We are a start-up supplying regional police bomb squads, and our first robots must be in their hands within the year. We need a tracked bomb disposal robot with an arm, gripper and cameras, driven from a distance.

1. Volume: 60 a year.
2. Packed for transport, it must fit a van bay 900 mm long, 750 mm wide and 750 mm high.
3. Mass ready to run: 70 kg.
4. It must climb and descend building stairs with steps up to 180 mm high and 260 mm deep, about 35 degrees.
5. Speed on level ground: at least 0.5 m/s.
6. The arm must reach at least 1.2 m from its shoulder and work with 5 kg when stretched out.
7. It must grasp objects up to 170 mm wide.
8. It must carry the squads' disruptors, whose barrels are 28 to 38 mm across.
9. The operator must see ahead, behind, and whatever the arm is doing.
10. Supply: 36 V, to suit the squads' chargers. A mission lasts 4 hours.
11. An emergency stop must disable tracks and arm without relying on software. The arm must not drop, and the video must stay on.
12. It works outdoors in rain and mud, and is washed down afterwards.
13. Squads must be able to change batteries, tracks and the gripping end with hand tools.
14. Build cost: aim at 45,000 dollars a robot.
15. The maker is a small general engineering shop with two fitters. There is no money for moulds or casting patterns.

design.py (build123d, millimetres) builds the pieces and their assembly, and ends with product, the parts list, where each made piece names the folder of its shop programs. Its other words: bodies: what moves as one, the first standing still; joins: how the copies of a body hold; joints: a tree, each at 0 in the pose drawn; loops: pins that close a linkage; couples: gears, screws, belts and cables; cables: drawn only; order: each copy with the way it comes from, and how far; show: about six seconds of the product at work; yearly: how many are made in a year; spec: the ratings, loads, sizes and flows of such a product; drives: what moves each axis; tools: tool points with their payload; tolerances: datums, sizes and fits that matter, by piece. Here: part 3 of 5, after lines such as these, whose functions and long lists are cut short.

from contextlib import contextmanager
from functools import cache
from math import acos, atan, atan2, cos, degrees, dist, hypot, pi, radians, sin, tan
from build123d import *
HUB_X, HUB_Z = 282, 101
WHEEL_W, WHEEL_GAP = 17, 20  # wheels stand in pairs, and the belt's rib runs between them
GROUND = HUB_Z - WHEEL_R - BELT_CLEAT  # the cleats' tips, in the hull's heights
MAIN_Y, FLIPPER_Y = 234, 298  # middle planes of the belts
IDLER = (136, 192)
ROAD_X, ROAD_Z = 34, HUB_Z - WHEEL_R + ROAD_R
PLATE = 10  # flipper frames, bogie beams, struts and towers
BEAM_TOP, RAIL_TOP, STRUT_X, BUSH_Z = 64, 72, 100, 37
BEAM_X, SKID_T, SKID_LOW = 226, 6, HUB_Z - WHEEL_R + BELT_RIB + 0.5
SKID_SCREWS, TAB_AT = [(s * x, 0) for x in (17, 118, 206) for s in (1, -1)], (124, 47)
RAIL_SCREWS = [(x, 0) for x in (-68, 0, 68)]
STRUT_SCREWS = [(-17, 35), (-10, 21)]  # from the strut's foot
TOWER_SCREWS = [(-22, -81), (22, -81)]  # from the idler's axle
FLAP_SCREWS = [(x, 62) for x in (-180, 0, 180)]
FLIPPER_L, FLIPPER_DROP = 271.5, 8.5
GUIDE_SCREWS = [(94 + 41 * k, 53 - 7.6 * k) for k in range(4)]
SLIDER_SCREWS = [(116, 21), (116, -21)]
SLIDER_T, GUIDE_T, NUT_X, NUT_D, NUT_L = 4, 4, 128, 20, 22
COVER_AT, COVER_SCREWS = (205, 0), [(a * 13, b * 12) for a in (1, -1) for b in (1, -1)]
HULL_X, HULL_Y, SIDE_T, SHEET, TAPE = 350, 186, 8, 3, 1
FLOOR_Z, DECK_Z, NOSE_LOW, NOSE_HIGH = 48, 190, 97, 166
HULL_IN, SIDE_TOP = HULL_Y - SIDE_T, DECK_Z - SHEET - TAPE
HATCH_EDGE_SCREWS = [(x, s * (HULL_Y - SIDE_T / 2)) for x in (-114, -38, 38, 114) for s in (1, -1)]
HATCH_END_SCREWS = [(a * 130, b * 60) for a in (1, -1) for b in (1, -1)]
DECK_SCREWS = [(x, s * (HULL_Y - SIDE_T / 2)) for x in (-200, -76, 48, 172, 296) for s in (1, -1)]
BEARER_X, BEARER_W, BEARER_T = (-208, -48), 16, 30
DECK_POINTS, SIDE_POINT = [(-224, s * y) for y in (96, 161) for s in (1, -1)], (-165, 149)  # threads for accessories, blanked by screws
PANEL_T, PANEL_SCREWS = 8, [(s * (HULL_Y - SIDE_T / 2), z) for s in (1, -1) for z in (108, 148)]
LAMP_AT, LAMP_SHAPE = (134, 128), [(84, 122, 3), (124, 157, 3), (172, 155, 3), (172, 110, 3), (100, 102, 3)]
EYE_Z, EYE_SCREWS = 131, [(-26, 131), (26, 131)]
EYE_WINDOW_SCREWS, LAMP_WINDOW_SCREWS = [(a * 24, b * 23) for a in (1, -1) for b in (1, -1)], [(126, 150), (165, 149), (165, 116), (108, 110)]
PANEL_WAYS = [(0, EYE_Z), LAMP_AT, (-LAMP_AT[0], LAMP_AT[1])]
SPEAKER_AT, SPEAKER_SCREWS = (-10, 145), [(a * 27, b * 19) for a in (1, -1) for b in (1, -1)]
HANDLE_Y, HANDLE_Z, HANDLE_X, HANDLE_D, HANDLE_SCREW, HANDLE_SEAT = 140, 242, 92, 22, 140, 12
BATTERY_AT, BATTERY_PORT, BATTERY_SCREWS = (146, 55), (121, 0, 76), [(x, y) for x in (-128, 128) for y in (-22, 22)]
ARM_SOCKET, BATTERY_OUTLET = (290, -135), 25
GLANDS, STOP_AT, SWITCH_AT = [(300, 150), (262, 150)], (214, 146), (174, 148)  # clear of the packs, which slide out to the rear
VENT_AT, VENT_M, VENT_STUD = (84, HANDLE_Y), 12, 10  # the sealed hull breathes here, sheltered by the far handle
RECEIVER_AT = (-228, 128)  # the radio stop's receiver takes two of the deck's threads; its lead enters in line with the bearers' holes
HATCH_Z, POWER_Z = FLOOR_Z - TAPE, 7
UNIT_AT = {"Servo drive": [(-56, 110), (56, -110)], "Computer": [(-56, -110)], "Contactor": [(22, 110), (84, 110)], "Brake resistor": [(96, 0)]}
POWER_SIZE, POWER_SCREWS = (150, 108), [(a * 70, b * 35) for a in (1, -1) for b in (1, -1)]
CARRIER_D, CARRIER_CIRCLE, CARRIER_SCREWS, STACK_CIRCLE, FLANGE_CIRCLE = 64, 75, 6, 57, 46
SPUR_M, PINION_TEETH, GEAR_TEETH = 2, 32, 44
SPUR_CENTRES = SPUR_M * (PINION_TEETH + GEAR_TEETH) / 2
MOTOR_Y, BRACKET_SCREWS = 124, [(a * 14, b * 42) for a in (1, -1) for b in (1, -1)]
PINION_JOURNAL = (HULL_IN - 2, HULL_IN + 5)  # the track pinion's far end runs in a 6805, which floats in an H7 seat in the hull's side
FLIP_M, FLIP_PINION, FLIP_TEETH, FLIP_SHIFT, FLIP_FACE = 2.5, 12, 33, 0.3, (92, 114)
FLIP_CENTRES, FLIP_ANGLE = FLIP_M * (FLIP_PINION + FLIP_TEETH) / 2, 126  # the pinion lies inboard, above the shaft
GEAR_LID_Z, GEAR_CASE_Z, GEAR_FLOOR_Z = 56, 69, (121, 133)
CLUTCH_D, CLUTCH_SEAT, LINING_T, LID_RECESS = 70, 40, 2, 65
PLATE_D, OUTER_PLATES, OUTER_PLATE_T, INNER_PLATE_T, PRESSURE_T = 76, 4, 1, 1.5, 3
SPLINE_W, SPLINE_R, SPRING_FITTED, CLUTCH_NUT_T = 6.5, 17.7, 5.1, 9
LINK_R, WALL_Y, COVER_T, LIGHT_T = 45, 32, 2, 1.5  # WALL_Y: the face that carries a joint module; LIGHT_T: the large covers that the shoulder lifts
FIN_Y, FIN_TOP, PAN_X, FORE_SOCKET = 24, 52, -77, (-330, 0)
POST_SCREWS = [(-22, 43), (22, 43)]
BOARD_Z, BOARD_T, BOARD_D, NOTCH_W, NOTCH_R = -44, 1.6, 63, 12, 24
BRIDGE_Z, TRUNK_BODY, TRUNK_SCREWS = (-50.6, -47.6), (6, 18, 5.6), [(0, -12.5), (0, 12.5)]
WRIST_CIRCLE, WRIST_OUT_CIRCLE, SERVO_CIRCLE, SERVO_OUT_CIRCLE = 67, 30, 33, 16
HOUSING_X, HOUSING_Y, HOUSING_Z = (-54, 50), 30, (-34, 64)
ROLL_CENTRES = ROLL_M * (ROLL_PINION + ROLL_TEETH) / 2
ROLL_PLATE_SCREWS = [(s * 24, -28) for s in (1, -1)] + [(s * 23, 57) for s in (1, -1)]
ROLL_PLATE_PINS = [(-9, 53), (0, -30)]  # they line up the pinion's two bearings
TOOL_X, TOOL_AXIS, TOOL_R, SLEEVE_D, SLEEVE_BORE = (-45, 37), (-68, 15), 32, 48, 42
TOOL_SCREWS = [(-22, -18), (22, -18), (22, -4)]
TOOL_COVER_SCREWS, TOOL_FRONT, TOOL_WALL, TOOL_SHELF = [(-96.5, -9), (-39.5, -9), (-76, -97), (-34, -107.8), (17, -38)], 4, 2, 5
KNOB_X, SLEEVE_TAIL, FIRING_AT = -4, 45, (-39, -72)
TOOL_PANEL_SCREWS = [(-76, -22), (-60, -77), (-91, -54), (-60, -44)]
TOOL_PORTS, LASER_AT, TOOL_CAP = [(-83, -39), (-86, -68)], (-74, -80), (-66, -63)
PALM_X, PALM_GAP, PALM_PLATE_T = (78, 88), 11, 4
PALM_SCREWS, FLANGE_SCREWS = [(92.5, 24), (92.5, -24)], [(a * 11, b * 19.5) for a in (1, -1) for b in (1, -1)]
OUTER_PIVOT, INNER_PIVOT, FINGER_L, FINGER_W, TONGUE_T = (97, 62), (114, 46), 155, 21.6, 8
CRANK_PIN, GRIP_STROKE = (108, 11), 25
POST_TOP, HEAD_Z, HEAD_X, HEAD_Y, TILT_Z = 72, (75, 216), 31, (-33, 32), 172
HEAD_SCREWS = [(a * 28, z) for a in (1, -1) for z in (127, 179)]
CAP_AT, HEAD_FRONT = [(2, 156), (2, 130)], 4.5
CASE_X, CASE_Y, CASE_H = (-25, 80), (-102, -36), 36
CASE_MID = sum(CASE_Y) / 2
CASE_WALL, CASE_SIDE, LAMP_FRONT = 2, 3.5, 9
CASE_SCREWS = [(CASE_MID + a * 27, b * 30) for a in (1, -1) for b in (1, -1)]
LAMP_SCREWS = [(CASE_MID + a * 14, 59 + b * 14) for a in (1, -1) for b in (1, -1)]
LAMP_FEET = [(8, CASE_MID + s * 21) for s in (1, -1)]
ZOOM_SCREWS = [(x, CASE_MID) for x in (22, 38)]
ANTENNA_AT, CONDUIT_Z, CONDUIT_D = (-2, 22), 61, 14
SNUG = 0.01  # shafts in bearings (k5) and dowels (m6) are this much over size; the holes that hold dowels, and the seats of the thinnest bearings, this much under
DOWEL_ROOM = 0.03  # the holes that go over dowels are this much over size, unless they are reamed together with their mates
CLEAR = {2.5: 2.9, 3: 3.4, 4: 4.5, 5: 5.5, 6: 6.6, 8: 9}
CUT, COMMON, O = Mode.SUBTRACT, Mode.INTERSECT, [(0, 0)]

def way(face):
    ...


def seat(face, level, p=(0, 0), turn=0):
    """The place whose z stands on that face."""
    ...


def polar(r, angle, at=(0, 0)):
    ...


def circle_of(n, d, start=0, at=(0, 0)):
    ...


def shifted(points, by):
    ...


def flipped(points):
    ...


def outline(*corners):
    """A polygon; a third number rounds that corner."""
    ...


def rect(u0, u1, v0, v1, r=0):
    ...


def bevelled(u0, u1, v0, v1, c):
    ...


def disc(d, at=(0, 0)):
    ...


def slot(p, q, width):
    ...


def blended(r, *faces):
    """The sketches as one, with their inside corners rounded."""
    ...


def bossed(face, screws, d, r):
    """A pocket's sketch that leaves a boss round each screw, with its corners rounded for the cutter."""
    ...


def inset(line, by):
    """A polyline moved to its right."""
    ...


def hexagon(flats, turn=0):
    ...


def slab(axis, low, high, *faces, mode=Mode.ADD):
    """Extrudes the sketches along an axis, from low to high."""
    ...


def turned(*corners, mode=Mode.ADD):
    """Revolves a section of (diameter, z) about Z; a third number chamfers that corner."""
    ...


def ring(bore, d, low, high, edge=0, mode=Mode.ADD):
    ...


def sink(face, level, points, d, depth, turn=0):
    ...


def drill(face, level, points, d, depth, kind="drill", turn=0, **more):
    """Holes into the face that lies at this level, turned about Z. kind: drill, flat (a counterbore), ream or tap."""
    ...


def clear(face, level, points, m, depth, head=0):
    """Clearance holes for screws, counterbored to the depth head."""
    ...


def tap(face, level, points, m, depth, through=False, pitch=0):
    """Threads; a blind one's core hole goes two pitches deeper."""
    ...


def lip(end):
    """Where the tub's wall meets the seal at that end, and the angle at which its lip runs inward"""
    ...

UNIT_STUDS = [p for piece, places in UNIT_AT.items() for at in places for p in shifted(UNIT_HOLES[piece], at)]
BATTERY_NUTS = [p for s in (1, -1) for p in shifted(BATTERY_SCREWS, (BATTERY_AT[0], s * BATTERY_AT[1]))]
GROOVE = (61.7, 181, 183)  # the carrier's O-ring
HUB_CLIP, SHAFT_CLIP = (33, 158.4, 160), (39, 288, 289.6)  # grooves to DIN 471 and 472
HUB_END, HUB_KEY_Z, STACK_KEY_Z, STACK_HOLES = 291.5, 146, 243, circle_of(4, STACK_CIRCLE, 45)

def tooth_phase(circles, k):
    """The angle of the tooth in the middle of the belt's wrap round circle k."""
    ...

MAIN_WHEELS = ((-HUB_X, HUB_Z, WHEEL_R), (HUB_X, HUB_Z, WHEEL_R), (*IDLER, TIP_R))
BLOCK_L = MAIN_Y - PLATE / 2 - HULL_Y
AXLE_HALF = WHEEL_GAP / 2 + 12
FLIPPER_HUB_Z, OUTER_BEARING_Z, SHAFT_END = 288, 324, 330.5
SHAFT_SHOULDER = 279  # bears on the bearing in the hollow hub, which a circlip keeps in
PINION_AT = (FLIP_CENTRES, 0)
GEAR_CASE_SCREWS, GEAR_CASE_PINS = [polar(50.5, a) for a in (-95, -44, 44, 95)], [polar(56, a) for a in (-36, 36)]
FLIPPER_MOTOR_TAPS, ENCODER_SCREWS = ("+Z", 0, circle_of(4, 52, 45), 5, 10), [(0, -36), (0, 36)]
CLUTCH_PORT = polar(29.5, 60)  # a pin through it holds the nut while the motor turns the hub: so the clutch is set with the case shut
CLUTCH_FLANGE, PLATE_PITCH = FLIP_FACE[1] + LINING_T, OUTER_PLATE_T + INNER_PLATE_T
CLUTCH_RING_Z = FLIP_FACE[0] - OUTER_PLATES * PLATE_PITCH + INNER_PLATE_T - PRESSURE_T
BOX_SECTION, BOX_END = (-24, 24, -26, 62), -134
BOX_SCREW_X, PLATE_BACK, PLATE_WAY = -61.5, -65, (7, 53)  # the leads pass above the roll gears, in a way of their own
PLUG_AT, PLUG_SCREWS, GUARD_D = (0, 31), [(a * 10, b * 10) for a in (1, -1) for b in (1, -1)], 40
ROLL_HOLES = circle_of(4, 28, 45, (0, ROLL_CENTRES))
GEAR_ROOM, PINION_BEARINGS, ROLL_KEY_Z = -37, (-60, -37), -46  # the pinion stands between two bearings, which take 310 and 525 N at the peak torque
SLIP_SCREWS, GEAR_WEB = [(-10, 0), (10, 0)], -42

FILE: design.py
@cache
def make_roll_plate():
    with BuildPart() as part:
        slab("X", HOUSING_X[0] - 4, HOUSING_X[0], rect(-HOUSING_Y, HOUSING_Y, HOUSING_Z[0], HOUSING_Z[1] - COVER_T, 5))
        slab("X", PLATE_BACK, HOUSING_X[0] - 4, box_room(0.1))
        for d, to in ((20, PINION_BEARINGS[0]), (16 - SNUG, PINION_BEARINGS[0] + 5)):  # the motor's pilot and the bearing's seat
            slab("X", PLATE_BACK, to, disc(d, (0, ROLL_CENTRES)), mode=CUT)
        drill("+X", HOUSING_X[0], [(0, ROLL_CENTRES)], 14, 1)
        for pin, depth in zip(ROLL_PLATE_PINS, (11, 4)):
            drill("+X", HOUSING_X[0], [pin], 4 + DOWEL_ROOM, depth, "ream")
        tap("-X", PLATE_BACK, SLIP_SCREWS, 3, 7)
        drill("+X", HOUSING_X[0], O, 12.6, 11)
        drill("+X", HOUSING_X[0], [PLATE_WAY], 8, 11)  # cable way
        clear("+X", HOUSING_X[0], ROLL_HOLES, 3, 11, 5)
        clear("+X", HOUSING_X[0], ROLL_PLATE_SCREWS, 3, 4)
        tap("+Z", BOX_SECTION[3] - 2.6, [(BOX_SCREW_X, 0)], 3, 6.5)
        tap("-Z", BOX_SECTION[2] + 2.6, [(BOX_SCREW_X, 0)], 3, 6.5)
    return part.part


def box_room(less=0):
    y0, y1, z0, z1 = BOX_SECTION
    return rect(y0 + 2.5 + less, y1 - 2.5 - less, z0 + 2.5 + less, z1 - 2.5 - less, 17 - less)


@cache
def make_motor_box():
    with BuildPart() as part:
        slab("X", BOX_END, HOUSING_X[0] - 4, bevelled(*BOX_SECTION, 12))
        slab("X", BOX_END + 5, HOUSING_X[0] - 4, box_room(), mode=CUT)
        drill("-X", BOX_END, [PLUG_AT], 12.2, 5)
        tap("-X", BOX_END, shifted(PLUG_SCREWS, PLUG_AT), 3, 5, True)
        clear("+Z", BOX_SECTION[3], [(BOX_SCREW_X, 0)], 3, 2.5)
        clear("-Z", BOX_SECTION[2], [(BOX_SCREW_X, 0)], 3, 2.5)
    return part.part


@cache
def make_slip_ring():
    with BuildPart() as part:
        turned((0, -3), (12.5, -3), (12.5, 19), (5.1, 19), (5.1, 15), (0, 15))
        slab("Z", -2, 0, slot(*SLIP_SCREWS, 7))
        sink("+Z", 0, SLIP_SCREWS, CLEAR[3], 2)
    return part.part


@cache
def make_slip_ring_rotor():
    with BuildPart() as part:
        ring(0, 5, 15.1, 29, 0.3)
    return part.part


@cache
def make_straight_plug():  # with its receptacle
    with BuildPart() as part:
        turned((0, -5), (12, -5), (12, 0), (16, 0), (16, 8), (20, 8, 0.5), (20, 16), (18, 17), (20, 18), (20, 28, 0.5), (15, 28), (15, 46), (9, 46), (9, 54), (0, 54))
        slab("Z", 0, 2, rect(-13.5, 13.5, -13.5, 13.5, 3))
        slab("Z", 44, 50, rect(-4, 4, -12, 12, 3))
        sink("+Z", 2, PLUG_SCREWS, CLEAR[3], 2)
    return part.part

def tool_outline(less=0, shelf=0):
    """less: inside its walls; shelf: inside the one that is screwed under the wrist housing."""
    r, low = TOOL_R - less, HOUSING_Z[0] - shelf
    near, far, top = TOOL_AXIS[0] - TOOL_R, TOOL_AXIS[0] + r, TOOL_AXIS[1] + r
    first, *keel = inset([(near, top), (near, -74), (-86, -98), (-24, -114), (9, -114), (21, -102), (21, low)], -less)
    return outline((*first, r), *keel, (far, low, 5.5), (far, top, r))


@cache
def make_tool_block():
    with BuildPart() as part:
        slab("X", *TOOL_X, tool_outline())
        slab("X", *TOOL_X, disc(SLEEVE_D + 0.05, TOOL_AXIS), mode=CUT)
        slab("X", TOOL_X[0] + TOOL_FRONT, TOOL_X[1], bossed(tool_outline(TOOL_WALL, TOOL_SHELF), TOOL_COVER_SCREWS, 6.5, 8), mode=CUT)
        slab("X", TOOL_X[0] + TOOL_WALL, TOOL_X[1], outline((-54, -42, 7.5), (-54, -99, 7.5), (10, -107, 7.5), (10, -42, 7.5)), mode=CUT)
        tap("+X", TOOL_X[1], TOOL_COVER_SCREWS, 3, 7.5)
        tap("-X", TOOL_X[0], TOOL_PANEL_SCREWS, 3, TOOL_FRONT, True)
        drill("-X", TOOL_X[0], [*TOOL_PORTS, LASER_AT, TOOL_CAP], 12.5, TOOL_FRONT)
        clear("+Z", TOOL_AXIS[1] + TOOL_R, [(KNOB_X, TOOL_AXIS[0])], 8, TOOL_WALL + 0.5)
        drill("-Z", -114, TOOL_SCREWS, 9.5, TOOL_WALL + 1)  # for the key
        clear("+Z", HOUSING_Z[0], TOOL_SCREWS, 5, TOOL_SHELF)
    return part.part


@cache
def make_tool_sleeve():  # lies in the block's front and in the cover; the knob's thread is in its collar
    with BuildPart() as part:
        front, end, collar = TOOL_X[0], TOOL_X[1] + LIGHT_T, 2 * (TOOL_R - TOOL_WALL) - 0.1
        turned((SLEEVE_BORE, front, 0.5), (SLEEVE_D, front, 0.5), (SLEEVE_D, KNOB_X - 7), (collar, KNOB_X - 7, 0.5), (collar, KNOB_X + 7, 0.5), (SLEEVE_TAIL, KNOB_X + 7), (SLEEVE_TAIL, end, 0.3), (SLEEVE_BORE, end, 0.3))
        tap("+X", collar / 2, [(0, KNOB_X)], 8, (collar - SLEEVE_BORE) / 2 + 0.4, True)
    return part.part


KNOB_STUD = 30  # clamps barrels of 24 to 42


@cache
def make_star_knob():
    with BuildPart() as part:
        turned((0, 5 - KNOB_STUD), (8, 5 - KNOB_STUD, 0.8), (8, 5), (20, 5), (20, 18), (44, 20), (44, 30, 2), (0, 30))
        slab("Z", 18, 30, *(disc(13, p) for p in circle_of(7, 49)), mode=CUT)
    return part.part


@cache
def make_tool_cover():
    with BuildPart() as part:
        slab("X", 0, LIGHT_T, tool_outline(shelf=0.5))
        slab("X", 0, LIGHT_T, disc(SLEEVE_TAIL + 0.3, TOOL_AXIS), mode=CUT)
        clear("+X", LIGHT_T, TOOL_COVER_SCREWS, 3, LIGHT_T)
    return part.part


@cache
def make_tool_panel():
    with BuildPart() as part:
        slab("X", -3, 0, outline((-76, -14, 8), (-98, -34, 8), (-98, -76, 8), (-76, -100, 8), (-54, -76, 8), (-54, -34, 8)))
        clear("+X", 0, TOOL_PANEL_SCREWS, 3, 3)
        tap("+X", 0, [*TOOL_PORTS, LASER_AT, TOOL_CAP], 10, 3, True, 0.75)
    return part.part


@cache
def make_tool_plug():
    with BuildPart() as part:
        turned((0, -9), (10, -9), (10, 0), (13, 0), (13, 3), (10, 3), (10, 12), (13, 12, 0.5), (13, 22, 0.5), (8, 22), (8, 30), (0, 30))
    return part.part


@cache
def make_firing_cap():
    with BuildPart() as part:
        turned((0, -9), (10, -9), (10, 0), (16, 0), (16, 22, 2), (0, 22))
    return part.part


@cache
def make_laser():
    with BuildPart() as part:
        turned((0, -26), (9, -26), (9, -9), (10, -9), (10, 0), (12, 0), (12, 4, 0.5), (5, 4), (5, 3), (0, 3))
    return part.part


@cache
def make_firing_unit():
    with BuildPart() as part:
        slab("X", 0, 30, rect(-14, 14, -19, 19, 3))
    return part.part


ACTUATOR_TAPS = ("+Z", 0, [(-10, 0), (10, 0)], 3, 8)


@cache
def make_grip_actuator():
    with BuildPart() as part:
        turned((0, -82), (28, -82, 1), (28, 0, 0.5), (8.1, 0), (8.1, -40), (0, -40))
        sink(*ACTUATOR_TAPS)
    return part.part


@cache
def make_grip_rod():
    with BuildPart() as part:
        turned((0, -39.9), (8, -39.9), (8, 11), (6, 11), (6, 17, 0.5), (0, 17))
    return part.part


@cache
def make_palm():
    with BuildPart() as part:
        slab("X", *PALM_X, rect(-18, 18, -70, 70, 2))
        slab("Y", -PALM_GAP, PALM_GAP, *(rect(PALM_X[1], 97, z - 6, z + 6) for x, z in PALM_SCREWS))
        slab("X", PALM_X[0] + 2, PALM_X[1], *(rect(-PALM_GAP, PALM_GAP, s * 49.5 - 17.5, s * 49.5 + 17.5, 7.5) for s in (1, -1)), mode=CUT)
        drill("-X", PALM_X[0], O, 8.5, 10)
        clear("+X", PALM_X[1], ACTUATOR_TAPS[2], 3, 10, 4)
        tap("-X", PALM_X[0], FLANGE_SCREWS, 4, 7)
        tap("+Y", PALM_GAP, PALM_SCREWS, 4, 2 * PALM_GAP, True)
    return part.part


PIVOTS = [OUTER_PIVOT, INNER_PIVOT]


@cache
def make_palm_plate():
    with BuildPart() as part:
        half = [(PALM_X[1], 70), (104, 70, 6), (141, 26, 4)]
        slab("Y", -PALM_PLATE_T / 2, PALM_PLATE_T / 2, outline(*half, *flipped(half)))
        rays = [[(101, 36, 1.5), (134, 21, 1.5), (134, 12, 1.5), (101, 27, 1.5)], [(100, 13, 1.5), (126, 0, 1.5), (100, -13, 1.5)]]
        for side in (1, -1):
            slab("Y", side * 1.7 - 0.3, side * 1.7 + 0.3, outline(*rays[0]), outline(*flipped(rays[0])), outline(*rays[1]), mode=CUT)
        drill("+Y", PALM_PLATE_T / 2, PIVOTS + flipped(PIVOTS), 5, PALM_PLATE_T, "ream")
        clear("+Y", PALM_PLATE_T / 2, PALM_SCREWS, 4, PALM_PLATE_T)
    return part.part


@cache
def make_crosshead():
    with BuildPart() as part:
        slab("Y", -PALM_GAP + 0.2, PALM_GAP - 0.2, rect(PALM_X[1] + 1, CRANK_PIN[0] + 6, -17, 17, 2))
        slab("Z", -17, 17, rect(PALM_X[1] + 7, CRANK_PIN[0] + 6, -TONGUE_T / 2 - 0.2, TONGUE_T / 2 + 0.2), mode=CUT)
        drill("+Y", PALM_GAP - 0.2, [CRANK_PIN, *flipped([CRANK_PIN])], 5 - SNUG, 2 * PALM_GAP - 0.4, "ream")
        tap("-X", PALM_X[1] + 1, O, 6, 6, True)
    return part.part


def finger_features(low, high, *spans):
    """A link's fork and pivots, and the pockets in the side that faces the other link"""
    slab("Z", low, high, *(rect(*span, 2 - FINGER_W / 2, FINGER_W / 2 - 2, 3.5) for span in spans), mode=CUT)
    slab("Z", -20, 20, rect(FINGER_L - 34, FINGER_L + 20, -TONGUE_T / 2 - 0.2, TONGUE_T / 2 + 0.2, 4), mode=CUT)
    drill("+Y", FINGER_W / 2, [(0, 0), (FINGER_L, 0)], 5, FINGER_W, "ream")


CRANK_ANGLE = degrees(atan2(CRANK_PIN[1] - INNER_PIVOT[1], CRANK_PIN[0] - INNER_PIVOT[0]))


@cache
def make_inner_link():
    with BuildPart() as part:
        bar = outline((-7, 7, 7), (FINGER_L + 7, 7, 7), (FINGER_L + 7, -7, 7), (92, -7, 6), (84, -14, 4), (66, -14, 4), (58, -7, 6), (-7, -7, 7))
        slab("Y", -FINGER_W / 2, FINGER_W / 2, bar)
        crank = [polar(w, CRANK_ANGLE + 90, polar(r, CRANK_ANGLE)) for r, w in ((0, 7), (42, 7), (42, 2.55), (31, 2.55), (31, -2.55), (42, -2.55), (42, -7), (0, -7))]
        slab("Y", -TONGUE_T / 2, TONGUE_T / 2, blended(5.5, rect(0, 30, -7, 0), outline(*crank[:3], (*crank[3], 2.55), (*crank[4], 2.55), *crank[5:])))
        finger_features(-5, 7, (9, 71), (79, FINGER_L - 37))
        tap("+Y", FINGER_W / 2, [(75, -6)], 4, FINGER_W, True)
    return part.part


@cache
def make_outer_link():
    with BuildPart() as part:
        slab("Y", -FINGER_W / 2, FINGER_W / 2, outline((-7, -7, 7), (FINGER_L + 7, -7, 7), (FINGER_L + 7, 7, 7), (146, 7, 6), (138, 13, 4), (66, 13, 4), (56, 7, 6), (-7, 7, 7)))
        slab("Z", 0, 13, slot((18, 0), (48, 0), 13), slot((94, 0), (110, 0), 13), mode=CUT)
        finger_features(-7, -1.5, (6, FINGER_L - 37))
        drill("+Y", FINGER_W / 2, [(76, 6)], 6, FINGER_W)
    return part.part


TIPS = shifted(PIVOTS, (FINGER_L, 0))
PAD = (254, 308, 0.2, 4.2)


@cache
def make_jaw():
    with BuildPart() as part:
        slab("Y", -22, 22, outline((239, 1), (PAD[0] - 6, 1), (PAD[0] - 2.5, PAD[3], 5.5), (PAD[1] + 2.5, PAD[3], 5.5), (PAD[1] + 6, 1), (321, 1), (321, 9), (302, 29), (262, 29), (239, 8)))
        slab("Y", -TONGUE_T / 2, TONGUE_T / 2, outline((239, 8), (321, 9), (302, 29), (TIPS[0][0] + 1, TIPS[0][1] + 12, 7), (TIPS[0][0] - 11, TIPS[0][1] + 1, 7), (268, 36, 5.5)))
        drill("+Y", TONGUE_T / 2, TIPS, 5, TONGUE_T, "ream")
        drill("+Y", 22, [(264, 18), (299, 18)], 6, 44)
        for top, ends in ((21, (262, 300)), (27, (269, 295))):  # three ribbed pockets under the pad
            slab("Z", PAD[3], top, *(slot((ends[0], y), (ends[1], y), 12) for y in (-14, 0, 14)), mode=CUT)
    return part.part


@cache
def make_jaw_pad():
    with BuildPart() as part:
        slab("Z", PAD[2], PAD[3], rect(PAD[0], PAD[1], -22, 22))
    return part.part


def shoulder_screw(length):
    with BuildPart() as part:
        turned((0, -length - 6), (4, -length - 6, 0.4), (4, -length), (4.97, -length), (4.97, 0), (9, 0), (9, 3, 0.5), (0, 3))
        slab("Z", 1, 3, outline(*circle_of(6, 3.46)), mode=CUT)
    return part.part


@cache
def make_root_pivot():
    return shoulder_screw(2 * (PALM_GAP + PALM_PLATE_T))


@cache
def make_tip_pivot():
    return shoulder_screw(22)


# Camera head
SERVO_TAPS, SERVO_OUT_TAPS = ("+Z", 0, circle_of(4, SERVO_CIRCLE, 45), 3, 7), ("+Z", 8, circle_of(4, SERVO_OUT_CIRCLE, 45), 3, 7)


@cache
def make_head_servo():
    with BuildPart() as part:
        turned((7, -42), (40, -42, 1), (40, 0, 0.5), (24.1, 0), (24.1, -4), (7, -4))
        sink(*SERVO_TAPS)
    return part.part


@cache
def make_head_servo_output():
    with BuildPart() as part:
        ring(7, 24, -3.95, 8, 0.3)
        sink(*SERVO_OUT_TAPS)
    return part.part


@cache
def make_post():
    with BuildPart() as part:
        slab("X", -30, 30, outline((-30, 36), (-FIN_Y - 0.05, 36), (-FIN_Y - 0.05, FIN_TOP), (FIN_Y + 0.05, FIN_TOP), (FIN_Y + 0.05, 36), (30, 36), (30, POST_TOP), (-30, POST_TOP)))
        slab("Z", FIN_TOP, POST_TOP - 2.5, outline(*(pocket := [(13, 12.5, 3), (-27.5, 12.5, 5.5), (-27.5, FIN_Y, 5.5), (27.5, FIN_Y, 5.5)]), *flipped(pocket)), mode=CUT)
        clear("-Z", FIN_TOP, SERVO_OUT_TAPS[2], 3, POST_TOP - FIN_TOP, 14)
        drill("-X", -30, [(0, CONDUIT_Z)], 14.5, 8, "flat")  # takes the conduit
        drill("-X", -22, [(0, CONDUIT_Z)], 9, 22, "flat")  # cable way
        drill("+Z", POST_TOP, O, 7, 14, "flat")
        clear("+Y", 30, POST_SCREWS, 5, 6)
        clear("-Y", -30, POST_SCREWS, 5, 6)
    return part.part


def head_outline():
    low, top = HEAD_Z
    return outline((-HEAD_X, low), (HEAD_X, low), (HEAD_X, top - 22), (11, top), (-11, top), (-HEAD_X, top - 22))


def head_room(front, back, roof):
    """Inside walls of these thicknesses."""
    low, top = HEAD_Z
    return outline((front - HEAD_X, low + 5), (HEAD_X - back, low + 5), (HEAD_X - back, top - 23), (7 + roof, top - roof), (-7 - roof, top - roof), (front - HEAD_X, top - 23))


CAP_SCREWS = [(y + s * 13, z) for y, z in CAP_AT for s in (1, -1)]


@cache
def make_head_box():
    with BuildPart() as part:
        slab("Y", *HEAD_Y, head_outline())
        slab("Y", HEAD_Y[0] + 5, HEAD_Y[1], bossed(head_room(HEAD_FRONT, 2, 6), HEAD_SCREWS, 6.5, 6.5), mode=CUT)
        slab("Y", HEAD_Y[0], HEAD_Y[0] + 1.5, outline((8, HEAD_Z[0]), (HEAD_X, HEAD_Z[0]), (HEAD_X, 140), (8, 140, 3.5)), mode=CUT)
        slab("Y", HEAD_Y[0], HEAD_Y[0] + 5, disc(25, (0, TILT_Z)), mode=CUT)
        drill("-Z", HEAD_Z[0], O, 25, 5)
        clear("-Z", HEAD_Z[0], SERVO_TAPS[2], 3, 5)
        clear("-Y", HEAD_Y[0], shifted(SERVO_TAPS[2], (0, TILT_Z)), 3, 5)
        tap("+Y", HEAD_Y[1], HEAD_SCREWS, 3, 8)
        tap("-X", -HEAD_X, CAP_SCREWS, 3, HEAD_FRONT + 2, True)
        drill("-X", -HEAD_X, CAP_AT, 14, HEAD_FRONT + 2)  # reaches the servos' plugs
        tap("+Z", HEAD_Z[1], [ANTENNA_AT], 12, 6, True, 1)
    return part.part


@cache
def make_head_lid():
    with BuildPart() as part:
        slab("Y", HEAD_Y[1], 58, head_outline())
        slab("Y", HEAD_Y[1], 56, bossed(head_room(2, 2, 2), HEAD_SCREWS, 11, 6.5), mode=CUT)
        slab("Y", 46, 58, *(slot((x, z), (1.4 * x, z), 7) for x, z in HEAD_SCREWS), mode=CUT)
        clear("+Y", 46, HEAD_SCREWS, 3, 46 - HEAD_Y[1])
    return part.part


@cache
def make_head_drive():
    with BuildPart() as part:
        slab("Y", 40, 56, rect(-18, 18, 95, 175, 3))
    return part.part


@cache
def make_service_cap():
    with BuildPart() as part:
        slab("Z", 0, 3, outline((-21, 0, 4), (0, -14.5, 8), (21, 0, 4), (0, 14.5, 8)))
        clear("+Z", 3, [(-13, 0), (13, 0)], 3, 3)
    return part.part


@cache
def make_antenna():
    with BuildPart() as part:
        turned((0, -6), (12, -6), (12, 0), (16, 0), (16, 68), (18, 68), (18, 86, 1), (0, 86))
    return part.part


def case_section():
    return outline((CASE_Y[0], -CASE_H), (CASE_Y[1], -CASE_H), (CASE_Y[1], CASE_H, 1.5), (CASE_Y[0], CASE_H, 1.5))


def case_room(stouter=0):
    """The ribs in its corners take the screws of window, back and lamp"""
    near, far, high, rib, ledge = CASE_Y[0] + CASE_WALL, CASE_Y[1] - CASE_SIDE, CASE_H - CASE_WALL, (24 - stouter, 18), CASE_H - 9 - stouter
    return outline((near, -ledge, 5.5), (CASE_MID - rib[0], -ledge), (CASE_MID - rib[0], -high, 5.5), (CASE_MID + rib[0], -high, 5.5), (CASE_MID + rib[0], -ledge), (far, -ledge, 5.5),
                   (far, ledge, 5.5), (CASE_MID + rib[1], ledge), (CASE_MID + rib[1], high, 5.5), (CASE_MID - rib[1], high, 5.5), (CASE_MID - rib[1], ledge), (near, ledge, 5.5))


@cache
def make_camera_case():  # from the tilt axis
    with BuildPart() as part:
        slab("X", *CASE_X, case_section())
        slab("X", *CASE_X, case_room(), mode=CUT)
        slab("Y", *CASE_Y, outline((CASE_X[0], 1 - CASE_H), (CASE_X[0], -CASE_H - 5), (44, -CASE_H - 5), (52, -CASE_H, 11), (60, -CASE_H), (60, 1 - CASE_H)))
        clear("-Z", -CASE_H - 5, ZOOM_SCREWS, 3, 5 + CASE_WALL, 3.2)
        for face, x in (("-X", CASE_X[0]), ("+X", CASE_X[1])):
            tap(face, x, CASE_SCREWS, 3, 8)
        clear("+Y", CASE_Y[1], SERVO_OUT_TAPS[2], 3, CASE_SIDE)
        drill("+Y", CASE_Y[1], O, 7, CASE_SIDE)
        tap("+Z", CASE_H, LAMP_FEET, 3, 9, True)
        drill("+Z", CASE_H, [(0, CASE_MID)], 6, CASE_WALL)  # the lamp's lead
    return part.part


@cache
def make_camera_back():
    with BuildPart() as part:
        slab("X", CASE_X[1], 115, case_section())
        slab("X", CASE_X[1], 112, case_room(1.5), mode=CUT)
        clear("+X", 115, CASE_SCREWS, 3, 35, 21)
    return part.part


@cache
def make_camera_window():
    with BuildPart() as part:
        slab("X", -3, 0, rect(CASE_Y[0] + 1, CASE_Y[1] - 1, 1 - CASE_H, CASE_H - 1, 5))
        clear("+X", 0, CASE_SCREWS, 3, 3)
    return part.part


ZOOM_TAPS = ("-Z", CASE_WALL - CASE_H, shifted(ZOOM_SCREWS, (0, -CASE_MID)), 3, 8)


@cache
def make_zoom_camera():
    with BuildPart() as part:
        slab("X", 14, 88, rect(-22, 22, CASE_WALL - CASE_H, 22, 10))
        slab("X", -22, 14, disc(44))
        sink("-X", -22, O, 34, 4)
        sink(*ZOOM_TAPS)
    return part.part


@cache
def make_lamp_case():
    with BuildPart() as part:
        slab("X", CASE_X[0], 22, outline((CASE_MID - 29, CASE_H), (CASE_MID + 29, CASE_H), (CASE_MID + 29, 56), (CASE_MID + 15, 84, 3), (CASE_MID - 15, 84, 3), (CASE_MID - 29, 56)))
        slab("X", CASE_X[0], 0, disc(24.1, (CASE_MID, 59)), mode=CUT)
        for back, half, top in ((20, 15.5, 78), (2.5, 21, 67), (2.5, 27, 55)):  # hollow from below
            slab("Z", CASE_H, top, rect(CASE_X[0] + LAMP_FRONT, back, CASE_MID - half, CASE_MID + half, 5.5), mode=CUT)
        slab("Z", 55, 84, *(slot((x, y), (x, 2 * y - CASE_MID), 7) for x, y in LAMP_FEET), mode=CUT)
        clear("+Z", 55, LAMP_FEET, 3, 55 - CASE_H)
        tap("-X", CASE_X[0], LAMP_SCREWS, 3, 6)
    return part.part


@cache
def make_head_lamp():
    with BuildPart() as part:
        turned((0, -22), (24, -22), (24, 0), (26, 0), (26, 3, 0.5), (19, 3), (8, -2), (0, -2))
        slab("Z", 0, 1.5, (rect(-17.5, 17.5, -17.5, 17.5, 4) - disc(24)).face())
        sink("+Z", 1.5, shifted(LAMP_SCREWS, (-CASE_MID, -59)), CLEAR[3], 1.5)
    return part.part


# Standard parts
HEADS = {"Cap": {3: (5.5, 3, 2.5), 4: (7, 4, 3), 5: (8.5, 5, 4), 6: (10, 6, 5), 8: (13, 8, 6)}, "Button": {3: (5.7, 1.65, 2), 4: (7.6, 2.2, 2.5), 5: (9.5, 2.75, 3), 6: (10.5, 3.3, 4)}, "Hex": {8: (13, 5.3)}}


@cache
def make_screw(kind, m, length):
    with BuildPart() as part:
        shank = [(0, -length), (m, -length, 0.12 * m), (m, 0)]
        if kind == "Set":
            turned(*shank, (0, 0))
            slab("Z", -0.4 * m, 0, hexagon(m / 2), mode=CUT)
        elif kind == "Hex":
            turned(*shank, (0, 0))
            slab("Z", 0, HEADS[kind][m][1], hexagon(HEADS[kind][m][0]))
        else:
            d, high, key = HEADS[kind][m]
            turned(*shank, (d, 0), *([(d, high, 0.08 * m)] if kind == "Cap" else [(d, 0.15 * high), (0.85 * d, 0.6 * high), (0.55 * d, high)]), (0, high))
            slab("Z", 0.45 * high, high, hexagon(key), mode=CUT)
    return part.part


@cache
def make_lock_nut(m):
    flats, body, high = {4: (7, 3.5, 5), 6: (10, 5.2, 7)}[m]
    with BuildPart() as part:
        slab("Z", 0, body, hexagon(flats))
        ring(0, 0.95 * flats, body, high)
        sink("+Z", high, O, m, high)
    return part.part


@cache
def make_pin(d, low, high):
    with BuildPart() as part:
        ring(0, d, low, high, 0.4)
    return part.part


@cache
def make_spring_pin(d, length):  # as driven in; its coils give where two patterns of holes differ
    with BuildPart() as part:
        turned((0.6 * d, 0), (d + SNUG, 0, 0.4), (d + SNUG, length, 0.4), (0.6 * d, length))
    return part.part


BEARINGS = {"688": (8, 16, 5, 10.2, 4), "6000": (10, 26, 8, 15.1, 19), "6802": (15, 24, 5, 17.9, 7), "6805": (25, 37, 7, 28.2, 22), "6807": (35, 47, 7, 38.8, 29), "6904": (20, 37, 9, 25.4, 37), "6907": (35, 55, 10, 41.4, 75)}


@cache
def make_bearing_ring(size, outer):
    bore, d, width, shoulder, _ = BEARINGS[size]
    with BuildPart() as part:
        if outer:
            race = d - (shoulder - bore) * 0.7
            turned((shoulder + 0.1, 0.3), (race, 0.3), (race, 0), (d, 0, 0.3), (d, width, 0.3), (race, width), (race, width - 0.3), (shoulder + 0.1, width - 0.3))
        else:
            turned((bore, 0, 0.3), (shoulder, 0), (shoulder, width), (bore, width, 0.3))
    return part.part


# The order of assembly. Each step gives copies their place, their body and their way in.
PLACES, BODIES, STEPS = {}, {"hull": []}, [[]]
JOINS, JOINTS, COUPLES, LOOPS, DRIVES = [], [], [], [], []
HERE = Location()


class Frame:
    """A place on a body; what is put in it is given in its coordinates."""

    def __init__(self, at, body):
        self.at, self.body = at, body

    def on(self, at=HERE, body=None):
        return Frame(self.at * at, body or self.body)

    def point(self, *p):
        return [round(v, 3) for v in (self.at * Pos(*p)).position]

    def along(self, face, length=1):
        d = way(face) if isinstance(face, str) else Vector(face)
        return [round(v, 5) for v in (self.at * Pos(d * length)).position - self.at.position]

    def add(self, piece, at=HERE, body=None):
        PLACES.setdefault(piece, []).append(self.at * at)
        BODIES.setdefault(body or self.body, []).append(name := f"{piece}-{len(PLACES[piece])}")
        return name

    def step(self, copies, *moves):
        """moves: the way out, as a direction and a length, then the next."""
        path = [self.along(face, length) for face, length in zip(moves[::2], moves[1::2])]
        STEPS[-1].append({"put": list(copies), **({"path": path} if len(path) > 1 else {"from": self.along(moves[0]), "travel": moves[1]} if path else {})})

    def put(self, piece, at=HERE, *moves, **joined):
        self.step([name := self.add(piece, at)], *moves)
        for kind, other in joined.items():
            JOINS.append([name, other, kind])
        return name

    def screws(self, size, face, level, points, *moves):
        kind, thread = size.split()
        return self.row(f"{kind} screw {thread}", face, level, points, *(moves or (face, int(thread.split("x")[1]) + 5)))

    def unit(self, fixed, moving, body, *moves, turn=0):
        self.step(pair := [self.add(fixed), self.add(moving, Rot(0, 0, turn), body)], *moves)
        return pair

    def bearing(self, size, z, housing, shaft, *moves):
        """housing, shaft: the copy that takes each ring, and its body."""
        rings = [self.add(f"Bearing {size} {part}", Pos(0, 0, z), body) for part, (_, body) in (("outer", housing), ("inner", shaft))]
        self.step(rings, *moves)
        JOINS.extend([ring, copy, "press"] for ring, (copy, _) in zip(rings, (housing, shaft)) if copy)

    def band(self, piece, at, how="opened"):  # an O-ring is stretched to go on
        STEPS[-1].append({"put": [name := self.add(piece, at)], "in_place": how})
        return name

    def row(self, piece, face, level, points, *moves, **joined):
        """Copies that stand on a face."""
        names = [self.add(piece, seat(face, level, p)) for p in points]
        self.step(names, *(moves or (face, 20)))
        JOINS.extend([name, other, kind] for kind, other in joined.items() for name in names)
        return names

    def joint(self, name, on, moves, face="+Z", kind="hinge", **more):
        JOINTS.append({"name": name, "type": kind, "on": on, "moves": moves, "at": self.point(0, 0, 0), "axis": self.along(face), **more})

    @contextmanager
    def bench(self, name, *moves):
        """What is built aside, and then goes in as one."""
        STEPS.append([])
        yield
        steps = STEPS.pop()
        STEPS[-1].append({"group": name, "steps": steps})
        self.step(["@" + name], *moves)


def coming(piece):
    return f"{piece}-{len(PLACES.get(piece, [])) + 1}"


def drive(joint, by, rated, peak, speed, brake=False):
    DRIVES.append({"joint": joint, "by": by, "rated": rated, "peak": peak, "speed": speed, "brake": brake})


HULL = Frame(Pos(0, 0, -GROUND), "hull")
ENDS, SIDES = {"front": -1, "rear": 1}, {"left": -1, "right": 1}
OUT = {-1: "-Y", 1: "+Y"}
ENDWAYS = {end: HULL.on(Rot(0, 0, 90 - 90 * s)) for end, s in ENDS.items()}  # +x toward that end
DRIVEN = {"left": "rear", "right": "front"}  # where each side has its track motor
IDLE_SIDE = {"front": "left", "rear": "right"}  # where each end has its flipper drive


def corner(end, side, angle=0, body=None):
    """On a hub's axis, z outward, x at this angle up from that end's level."""
    up = -ENDS[end] * SIDES[side]
    return HULL.on(Location(Plane((ENDS[end] * HUB_X, 0, HUB_Z), (ENDS[end], 0, 0), (0, SIDES[side], 0))) * Rot(0, 0, up * angle), body)


def hub_angle(end):
    return ENDS[end] * tooth_phase(MAIN_WHEELS, int(end == "rear"))


def build_hull():
    tub = HULL.put("Tub")
    sides = [HULL.put(f"{side.title()} side", Pos(0, s * (HULL_Y - SIDE_T / 2), 0), OUT[s], 50, weld=tub) for side, s in SIDES.items()]  # TIG, all round
    bearers = [HULL.put("Bearer", Pos(x, 0, DECK_Z - SHEET), "+Z", 50) for x in BEARER_X]
    JOINS.extend([bearer, side, "weld"] for bearer in bearers for side in sides)
    HULL.row("Clinch nut", "+Z", FLOOR_Z + SHEET, HATCH_END_SCREWS, press=tub)
    for frame in ENDWAYS.values():
        frame.row("Hull grommet", "-X", HULL_X - SHEET, PANEL_WAYS, press=tub)
    HULL.row("Plate grommet", "+Y", -HULL_IN, [SPEAKER_AT], press=sides[0])
    wall = HULL.on(seat("-Y", -HULL_Y, SPEAKER_AT))
    with wall.bench("speaker", "+Z", 40):
        case = wall.put("Speaker case")
        wall.put("Speaker", Pos(0, 0, 14.5), "-Z", 30, glue=case)
    wall.screws("Button M3x10", "+Z", 4, SPEAKER_SCREWS, "+Z", 30)
    for s in SIDES.values():
        HULL.screws("Button M5x8", OUT[s], s * HULL_Y, [SIDE_POINT])
    return tub, sides


def build_end_panel(end):
    face = ENDWAYS[end].on(Pos(HULL_X, 0, 0))
    with face.bench(f"{end} panel", "+X", 50):
        panel = face.put("End panel")
        face.row("Plate grommet", "+X", PANEL_T, PANEL_WAYS[:1], press=panel)
        for s in (1, -1):
            face.put("Lamp module", Pos(1.5, s * LAMP_AT[0], LAMP_AT[1]), "+X", 20, glue=panel)
            face.put("Lamp window", Pos(PANEL_T - 1, 0, 0) * Rot(0, 0, 90 - 90 * s), "+X", 20)
            face.screws("Button M3x6", "+X", PANEL_T, [(s * y, z) for y, z in LAMP_WINDOW_SCREWS])
        eye = face.on(Pos(PANEL_T, 0, EYE_Z))
        with eye.bench(f"{end} camera", "+X", 30):
            case = eye.put("Eye case")
            eye.put("Drive camera", Pos(11, 0, 0), "-X", 30, glue=case)
            eye.put("Eye window", Pos(14, 0, 0), "+X", 20)
            eye.screws("Button M3x8", "+X", 16, EYE_WINDOW_SCREWS)
        face.screws("Cap M4x10", "-X", 4.5, EYE_SCREWS)
    face.screws("Button M4x16", "+X", PANEL_T, PANEL_SCREWS)


def build_flipper_drive(end):
    """It is lowered into the hull, and the idle hub's carrier then centres and holds it."""
    side, flippers, body = IDLE_SIDE[end], f"{end} flippers", f"{end} flipper pinion"
    place, clutch = corner(end, side), corner(end, side, -FLIPPER_DROP, flippers)
    box, turn = place.on(Rot(0, 0, -FLIP_ANGLE)), 180 / FLIP_PINION
    axis = box.on(Pos(*PINION_AT, 0))
    hub, pinion = (coming("Clutch hub"), flippers), (coming("Flipper pinion"), body)
    with place.bench(f"{end} flipper drive", "-Z", 0.5, "-Y", 170):
        case = box.put("Gear case")
        box.bearing("6807", GEAR_FLOOR_Z[0], (case, "hull"), hub, "-Z", 70)
        axis.bearing("6904", GEAR_FLOOR_Z[0], (case, "hull"), pinion, "-Z", 70)
        box.row("Dowel 4x16", "-Z", GEAR_CASE_Z + 9, GEAR_CASE_PINS, press=case)
        axis.on(body=body).put("Flipper pinion", Rot(0, 0, turn), "-Z", 90)
        with clutch.bench(f"{end} clutch", "-Z", 80):
            clutch.put("Clutch hub")
            clutch.put("Clutch lining", Pos(0, 0, FLIP_FACE[1]), "-Z", 70)
            gear = box.on(body=flippers).put("Flipper gear", HERE, "-Z", 70)
            for k in range(OUTER_PLATES):
                top = FLIP_FACE[0] - k * PLATE_PITCH
                if k:
                    clutch.put("Inner plate", Pos(0, 0, top), "-Z", 50)
                box.on(body=flippers).put("Outer plate", Pos(0, 0, top - OUTER_PLATE_T), "-Z", 50)
            clutch.put("Pressure ring", Pos(0, 0, CLUTCH_RING_Z), "-Z", 50)
            clutch.put("Disc spring", Pos(0, 0, CLUTCH_RING_Z), "-Z", 50)
            clutch.put("Clutch nut", Pos(0, 0, CLUTCH_RING_Z - SPRING_FITTED - CLUTCH_NUT_T), "-Z", 40)
        with box.bench(f"{end} flipper motor", "-Z", 40):
            lid = box.put("Gear lid")
            box.bearing("6807", LID_RECESS - 7, (lid, "hull"), hub, "+Z", 20)
            axis.bearing("6805", GEAR_CASE_Z - 7, (lid, "hull"), pinion, "+Z", 20)
            motor = axis.on(Pos(0, 0, GEAR_LID_Z)).unit("Flipper motor", "Flipper motor shaft", body, "-Z", 40, turn=turn)
            axis.screws("Cap M5x16", "+Z", GEAR_CASE_Z - 5.2, FLIPPER_MOTOR_TAPS[2])
        box.screws("Cap M5x25", "-Z", GEAR_LID_Z, GEAR_CASE_SCREWS)
        box.screws("Button M6x8", "-Z", GEAR_LID_Z, [CLUTCH_PORT])
        clutch.put("Flipper encoder ring", Pos(0, 0, GEAR_LID_Z), "-Z", 20, glue=hub[0])
        box.put("Flipper encoder", Pos(0, 0, GEAR_LID_Z), "-Z", 20)
        box.screws("Button M3x8", "-Z", GEAR_LID_Z - 3, ENCODER_SCREWS)
    place.joint(flippers, "hull", flippers, "-Z", range=[-180, 180])  # the controller keeps the two pairs from folding into each other
    axis.joint(body, "hull", body, "-Z")
    COUPLES.append({"follows": body, "drive": flippers, "ratio": -FLIP_TEETH / FLIP_PINION, "between": [pinion[0], gear]})
    drive(flippers, motor, 120, 170, 14, True)  # left and right turn together


def build_hub(end, side):
    name, driven = f"{side} {end} hub", DRIVEN[side] == end
    fixed, hub = corner(end, side), corner(end, side, hub_angle(end), name)
    tube = (coming("Hollow hub"), name)
    with fixed.bench(f"{name} carrier", "+Z", 80):
        carrier = fixed.put("Carrier")
        fixed.bearing("6907", 182, (carrier, "hull"), tube, "+Z", 30)
        fixed.put("Shaft seal", Pos(0, 0, 192), "+Z", 20, press=carrier)
        fixed.band("O ring", Pos(0, 0, sum(GROOVE[1:]) / 2))
        hub.put("Hollow hub", HERE, "+Z", 90)  # a tube anvil backs the outboard bearing's inner ring through the carrier's open end
        fixed.bearing("6907", 160, (carrier, "hull"), tube, "-Z", 40)  # pressed on both rings at once, while the nest backs hub and carrier
        hub.put("Hub circlip", Pos(0, 0, HUB_CLIP[2] - 1.5), "-Z", 30)
        hub.put("Inner seal", Pos(0, 0, 271), "+Z", 30, press=tube[0])
        if driven:
            hub.put("Key", Pos(14.5, 0, HUB_KEY_Z), "+X", 20, press=tube[0])
        for turn in (0, 180):
            hub.on(Rot(0, 0, turn)).put("Sprocket key", Pos(18.5, 0, STACK_KEY_Z), "+X", 20, press=tube[0])
    fixed.screws("Cap M5x12" if driven else "Cap M5x25", "+Z", 192, circle_of(CARRIER_SCREWS, CARRIER_CIRCLE))
    fixed.joint(name, "hull", name, "+Z" if side == "left" else "-Z")
    if driven:
        gear = hub.put("Hub gear", HERE, "-Z", 40, (sin(radians(hub_angle(end))), cos(radians(hub_angle(end))), 0), 150)
        hub.screws("Set M5x8", "+Y", 25.5, [(0, 140)], "+Y", 90)
        build_track_motor(side, gear)
    return tube


def build_shaft(end, side, tube):
    shaft, hub = corner(end, side, -FLIPPER_DROP, f"{end} flippers"), corner(end, side, hub_angle(end), tube[1])
    shaft.put("Half shaft" if IDLE_SIDE[end] == side else "Long shaft", HERE, "+Z", 400)
    hub.bearing("6904", SHAFT_SHOULDER, tube, (None, shaft.body), "+Z", 70)
    hub.put("Shaft circlip", Pos(0, 0, SHAFT_CLIP[1]), "+Z", 50)

def build_track_motor(side, gear):
    end, body = DRIVEN[side], f"{side} pinion"
    mount = corner(end, side).on(Pos(-SPUR_CENTRES, 0, 0))
    turn = 180 / PINION_TEETH - hub_angle(end) * GEAR_TEETH / PINION_TEETH
    pinion = mount.on(Rot(0, 0, turn), body)
    with mount.bench(f"{side} track motor", "-Z", 6, "-X", 110, "+Y", 160):
        mount.put("Motor bracket")
        motor = mount.on(Pos(0, 0, MOTOR_Y)).unit("Track motor", "Track motor shaft", body, "-Z", 50, turn=turn)
        mount.screws("Cap M5x12", "+Z", MOTOR_Y + 3.8, circle_of(4, 45, 45), "+Z", 70)
        with pinion.bench(body, "+Z", 60):
            small = pinion.put("Track pinion")
            pinion.bearing("6805", PINION_JOURNAL[0], (None, "hull"), (small, body), "+Z", 20)
        pinion.screws("Set M5x6", "+X", 15, [(0, 139.5)], "+X", 40)
    mount.screws("Cap M5x45", "-Z", MOTOR_Y + 16, BRACKET_SCREWS, "-Z", 65, "-X", 110, "+Y", 150)  # tightened once the bearing has centred the drive
    mount.joint(body, "hull", body, "+Z" if side == "left" else "-Z")
    COUPLES.append({"follows": body, "drive": f"{side} {end} hub", "ratio": -GEAR_TEETH / PINION_TEETH, "between": [small, gear]})
    drive(f"{side} {end} hub", motor, 30, 54, 374, True)


def build_wheel(axle, name, side, wheel, cap, spacer, start):
    """One wheel of a pair. axle: its frame, with z along it to the left. Returns its joint and its copy."""
    half, body = axle.on(seat("+Z" if side == "left" else "-Z", 0)), f"{name} {side}"
    half.put(spacer, Pos(0, 0, start), "+Z", 30)
    with half.bench(body, "+Z", 30):
        copy = half.on(body=body).put(wheel, Pos(0, 0, WHEEL_GAP / 2))
        half.bearing("6000", WHEEL_GAP / 2 + 4, (copy, body), (None, axle.body), "+Z", 20)
    half.put(cap, Pos(0, 0, AXLE_HALF), "+Z", 20)
    half.screws("Button M5x12", "+Z", AXLE_HALF + 4, O)
    axle.joint(body, axle.body, body)
    return body, copy


OTHER = {"left": "right", "right": "left", "front": "rear", "rear": "front"}
ROAD_WHEEL, IDLER_WHEEL = ("Road wheel", "Road cap", "Long spacer", PLATE / 2), ("Tip wheel", "Axle cap", "Long spacer", PLATE / 2)
TIP_WHEEL = ("Tip wheel", "Axle cap", "Short spacer", PLATE / 2 + SLIDER_T)


def build_tensioner(axle, name, rod, length, nut):
    """The rod runs along -x of the axle's frame."""
    with axle.bench(name, "+Z", 50):
        axle.put("Axle")
        axle.put(rod, seat("+X", 4.5), "-X", 20)  # set with thread locker
        axle.put("Tension nut", seat("+X", -nut), "-X", length)


def build_running_gear(side):
    """The belt's rib cannot climb a wheel: the belt goes on between the inner wheels and the outer ones."""
    s, out = SIDES[side], OUT[SIDES[side]]
    plane = HULL.on(Pos(0, s * MAIN_Y, 0))
    flap = HULL.on(Pos(0, s * HULL_Y, 0) * Rot(0, 0, 90 - 90 * s))
    flap.put("Mud flap", HERE, "+Y", 40)
    flap.screws("Button M4x8", "+Y", 2, FLAP_SCREWS)
    wheels, pairs = [], []
    for x in (-STRUT_X, STRUT_X):
        HULL.put("Strut block", Pos(x, s * (HULL_Y + BLOCK_L / 2), RAIL_TOP), out, 60)
    with plane.bench(f"{side} bogie", out, 80):
        plane.put("Bogie beam")
        plane.put("Skid", Pos(0, 0, SKID_LOW), "-Z", 20)
        plane.screws("Button M4x10", "-Z", SKID_LOW + 3.6, SKID_SCREWS)
        with plane.bench(f"{side} rail", "+Z", 30):
            plane.put("Bogie rail")
            for x in (-STRUT_X, STRUT_X):
                plane.put("Strut", Pos(x, 0, RAIL_TOP), "+Z", 20)
                plane.screws("Cap M5x10", "-Z", BEAM_TOP + 5, [(x, 0)])
        plane.screws("Cap M5x10", "+Z", RAIL_TOP - 5, RAIL_SCREWS)
        for end, e in ENDS.items():
            plane.put("Bush", seat(out, s * PLATE / 2, (e * STRUT_X, BUSH_Z)), out, 20)
            plane.screws("Cap M6x16", out, s * (PLATE / 2 + 8), [(e * STRUT_X, BUSH_Z)], out, 30)
            plane.put("Beam tab", Pos(e * TAB_AT[0], s * (PLATE / 2 + 1), TAB_AT[1]), out, 20)
            plane.screws("Button M4x10", out, s * (PLATE / 2 + 2), [(e * TAB_AT[0], TAB_AT[1])])
            axle = plane.on(seat("-Y", 0, (e * ROAD_X, ROAD_Z)))
            axle.put("Axle", HERE, "+Z", 40)
            pairs.append((axle, f"{side} {end} road wheel", ROAD_WHEEL))
            wheels.append(build_wheel(*pairs[-1][:2], OTHER[side], *ROAD_WHEEL))
    plane.screws("Cap M5x60", out, s * PLATE / 2, [p for x in (-STRUT_X, STRUT_X) for p in shifted(STRUT_SCREWS, (x, RAIL_TOP))])
    HULL.put("Tower block", Pos(IDLER[0], s * (HULL_Y + BLOCK_L / 2), IDLER[1]) * Rot(0, 0, 90 - 90 * s), out, 60)
    tower = plane.on(Pos(IDLER[0], 0, IDLER[1]))
    with tower.bench(f"{side} tower", out, 80):
        tower.put("Tower")
        axle = tower.on(seat("-Y", 0, turn=90))
        build_tensioner(axle, f"{side} tensioner", "Short rod", 40, 88)
        pairs.append((axle, f"{side} idler", IDLER_WHEEL))
        wheels.append(build_wheel(*pairs[-1][:2], OTHER[side], *IDLER_WHEEL))
    tower.screws("Cap M5x60", out, s * PLATE / 2, TOWER_SCREWS)
    hubs, length = {end: corner(end, side, hub_angle(end), f"{side} {end} hub") for end in ENDS}, WHEEL_W + WHEEL_GAP / 2
    sprockets = {end: [hub.put("Sprocket", Pos(0, 0, MAIN_Y - length), "+Z", 150)] for end, hub in hubs.items()}
    band = plane.put("Main belt", HERE, out, 160)
    wheels += [build_wheel(axle, name, side, *kind) for axle, name, kind in pairs]
    for end, hub in hubs.items():
        sprockets[end] += [hub.put("Sprocket", seat("-Z", MAIN_Y + k * length), "+Z", 150) for k in (1, 2)]
        hub.screws("Cap M5x80", "+Z", MAIN_Y + 2 * length - 7, STACK_HOLES)
    lead, other = DRIVEN[side], OTHER[DRIVEN[side]]
    for body, copy in [(f"{side} {other} hub", sprockets[other][0]), *wheels]:
        COUPLES.append({"follows": body, "drive": f"{side} {lead} hub", "between": [copy, sprockets[lead][0]], "belt": band})
    return sprockets


def build_flipper(end, side, sprocket):
    name, body = f"{side} {end}", f"{end} flippers"
    shaft = corner(end, side, -FLIPPER_DROP, body)
    arm = shaft.on(Pos(0, 0, FLIPPER_Y))
    with arm.bench(f"{name} flipper", "+Z", 80):
        frame = arm.put("Flipper frame")
        shaft.put("Flipper hub", HERE, "+Z", 40)
        arm.row("Dowel 5x12", "+Z", PLATE / 2 - 8, circle_of(2, FLANGE_CIRCLE), press=frame)
        arm.screws("Cap M5x12", "+Z", PLATE / 2 + 4, circle_of(4, FLANGE_CIRCLE, 45))
        axle = arm.on(Pos(FLIPPER_L, 0, 0) * Rot(90 + 90 * SIDES[side], 0, 0))
        build_tensioner(axle, f"{name} tensioner", "Long rod", 40, FLIPPER_L - NUT_X)
        for s, face in ((1, "+Z"), (-1, "-Z")):
            arm.step([arm.add("Guide rail", Pos(0, 0, s * (PLATE + GUIDE_T) / 2) * Rot(a, 0, 0)) for a in (0, 180)], face, 20)
            arm.screws("Button M4x8", face, s * (PLATE / 2 + GUIDE_T), GUIDE_SCREWS + flipped(GUIDE_SCREWS))
            arm.put("Slider", Pos(0, 0, s * (PLATE + SLIDER_T) / 2), face, 30)
            arm.screws("Button M4x8", face, s * (PLATE / 2 + SLIDER_T), SLIDER_SCREWS)
        inner = arm.on(seat("-Z", -PLATE / 2 - SLIDER_T, COVER_AT))
        inner.put("Slider cover", HERE, "+Z", 20)
        inner.screws("Button M3x6", "+Z", SHEET, COVER_SCREWS)
        wheels = [build_wheel(axle, f"{name} tip", OTHER[side], *TIP_WHEEL)]
    band = arm.put("Flipper belt", Rot(90, 0, 0), "+Z", 90)
    wheels.append(build_wheel(axle, f"{name} tip", side, *TIP_WHEEL))
    outer = corner(end, side, {"front": 83, "rear": 80}[end], f"{name} outer wheel")
    with outer.bench(outer.body, "+Z", 40):
        wheels.append((outer.body, outer.put("Outer wheel")))
        outer.bearing("6805", OUTER_BEARING_Z, (wheels[-1][1], outer.body), (None, body), "+Z", 20)
    outer.joint(outer.body, body, outer.body, "+Z" if side == "left" else "-Z")
    shaft.put("Hub cap", HERE, "+Z", 20)
    shaft.screws("Hex M8x20", "+Z", 334, O)
    for joint, copy in wheels:
        COUPLES.append({"follows": joint, "drive": f"{name} hub", "between": [copy, sprocket], "belt": band})


def build_electronics():
    hatch = HULL.on(Pos(0, 0, HATCH_Z))
    with hatch.bench("hatch", "-Z", 100):
        sheet = hatch.put("Hatch")
        hatch.row("Unit stud", "+Z", -SHEET, UNIT_STUDS, "-Z", 20, press=sheet)
        hatch.row("Board spacer", "+Z", -SHEET, POWER_SCREWS, "-Z", 20, press=sheet)
        hatch.put("Hatch gasket", HERE, "+Z", 20, glue=sheet)
        hatch.row("Seal spacer", "+Z", 0, HATCH_EDGE_SCREWS + HATCH_END_SCREWS)
        for piece, places in UNIT_AT.items():
            for at in places:
                hatch.put(piece, Pos(*at, 0), "+Z", 30)  # on thermal paste
        hatch.row("Lock nut", "+Z", 3, UNIT_STUDS, "+Z", 60)
        hatch.put("Power board", Pos(0, 0, POWER_Z), "+Z", 60)
        hatch.screws("Button M3x8", "+Z", POWER_Z + BOARD_T, POWER_SCREWS, "+Z", 60)
    hatch.screws("Button M4x12", "-Z", -SHEET, HATCH_EDGE_SCREWS + HATCH_END_SCREWS)


def build_deck(tub, sides):
    for s, side in zip(SIDES.values(), sides):
        HULL.put("Sealing tape", Pos(0, s * (HULL_Y - SIDE_T / 2), 0), "+Z", 60, glue=side)
        (x, z), angle = polar(11, lip(s)[1], lip(s)[0]), lip(s)[1]
        HULL.put("End tape", Pos(x, 0, z) * Rot(0, 90 + 90 * s - angle, 0), "+Z", 60, glue=tub)
    HULL.row("Seal spacer", "+Z", SIDE_TOP, DECK_SCREWS)
    deck = HULL.on(Pos(0, 0, DECK_Z))
    with deck.bench("deck", "+Z", 100):
        sheet = HULL.put("Deck")
        deck.row("Clinch nut", "-Z", -SHEET, BATTERY_NUTS + DECK_POINTS, press=sheet)
        deck.screws("Button M4x8", "+Z", 0, DECK_POINTS[1::2])
        deck.row("Vent", "+Z", 0, [VENT_AT])
        deck.put("Stop receiver", Pos(*RECEIVER_AT, 0), "+Z", 30)
        deck.screws("Button M4x10", "+Z", 3, DECK_POINTS[::2], "+Z", 60)
        deck.row("Vent nut", "-Z", -SHEET, [VENT_AT, RECEIVER_AT])
        for side, s in SIDES.items():
            with deck.bench(f"{side} handle", "+Z", 30):
                HULL.put("Handle tube", seat("+X", 0, (s * HANDLE_Y, HANDLE_Z)))
                for e, face in ((1, "+X"), (-1, "-X")):
                    deck.put("Handle end", Pos(e * HANDLE_X, s * HANDLE_Y, 0) * Rot(0, 0, 90 - 90 * e), face, 30)
            ends = [(e * HANDLE_SCREW, s * HANDLE_Y) for e in (1, -1)]
            deck.screws("Cap M6x25", "+Z", HANDLE_SEAT, ends, "+Z", 70)
            deck.row("Handle nut", "-Z", -SHEET, ends)
        deck.row("Gland", "+Z", 0, GLANDS)
        deck.row("Gland nut", "-Z", -SHEET, GLANDS)
        deck.put("Socket", Pos(*ARM_SOCKET, 0), "+Z", 20)
        deck.put("Stop button", Pos(*STOP_AT, 0), "+Z", 50)
        deck.put("Main switch", Pos(*SWITCH_AT, 0), "-Z", 40)
        deck.row("Switch nut", "+Z", 0, [SWITCH_AT], "+Z", 30)
        deck.row("Panel nut", "-Z", -SHEET, [ARM_SOCKET, STOP_AT], "-Z", 40)
    deck.screws("Button M4x12", "+Z", 0, DECK_SCREWS)
    deck.put("Angle plug", Pos(*ARM_SOCKET, 0) * Rot(0, 0, 180), "+Z", 30)
    for side, s in SIDES.items():
        pack = deck.on(Pos(BATTERY_AT[0], s * BATTERY_AT[1], 0))
        battery = pack.put("Battery", HERE, "+Z", 100)
        pack.screws("Cap M4x14", "+Z", 6, BATTERY_SCREWS, "+Z", 90)
        pack.put("Battery plug", Pos(*BATTERY_PORT), "+X", 30, press=battery)  # it has a push-pull latch


def build_socket(frame):
    socket = frame.put("Trunk socket", HERE, "+Z", 20)
    frame.screws("Button M3x6", "+Z", 3, TRUNK_SCREWS, "+Z", 20)
    return frame, socket


def plug_in(frame, socket):
    frame.put("Trunk plug", HERE, "+X", 5, "+Z", 30, press=socket)  # pushed in by hand, against its friction lock
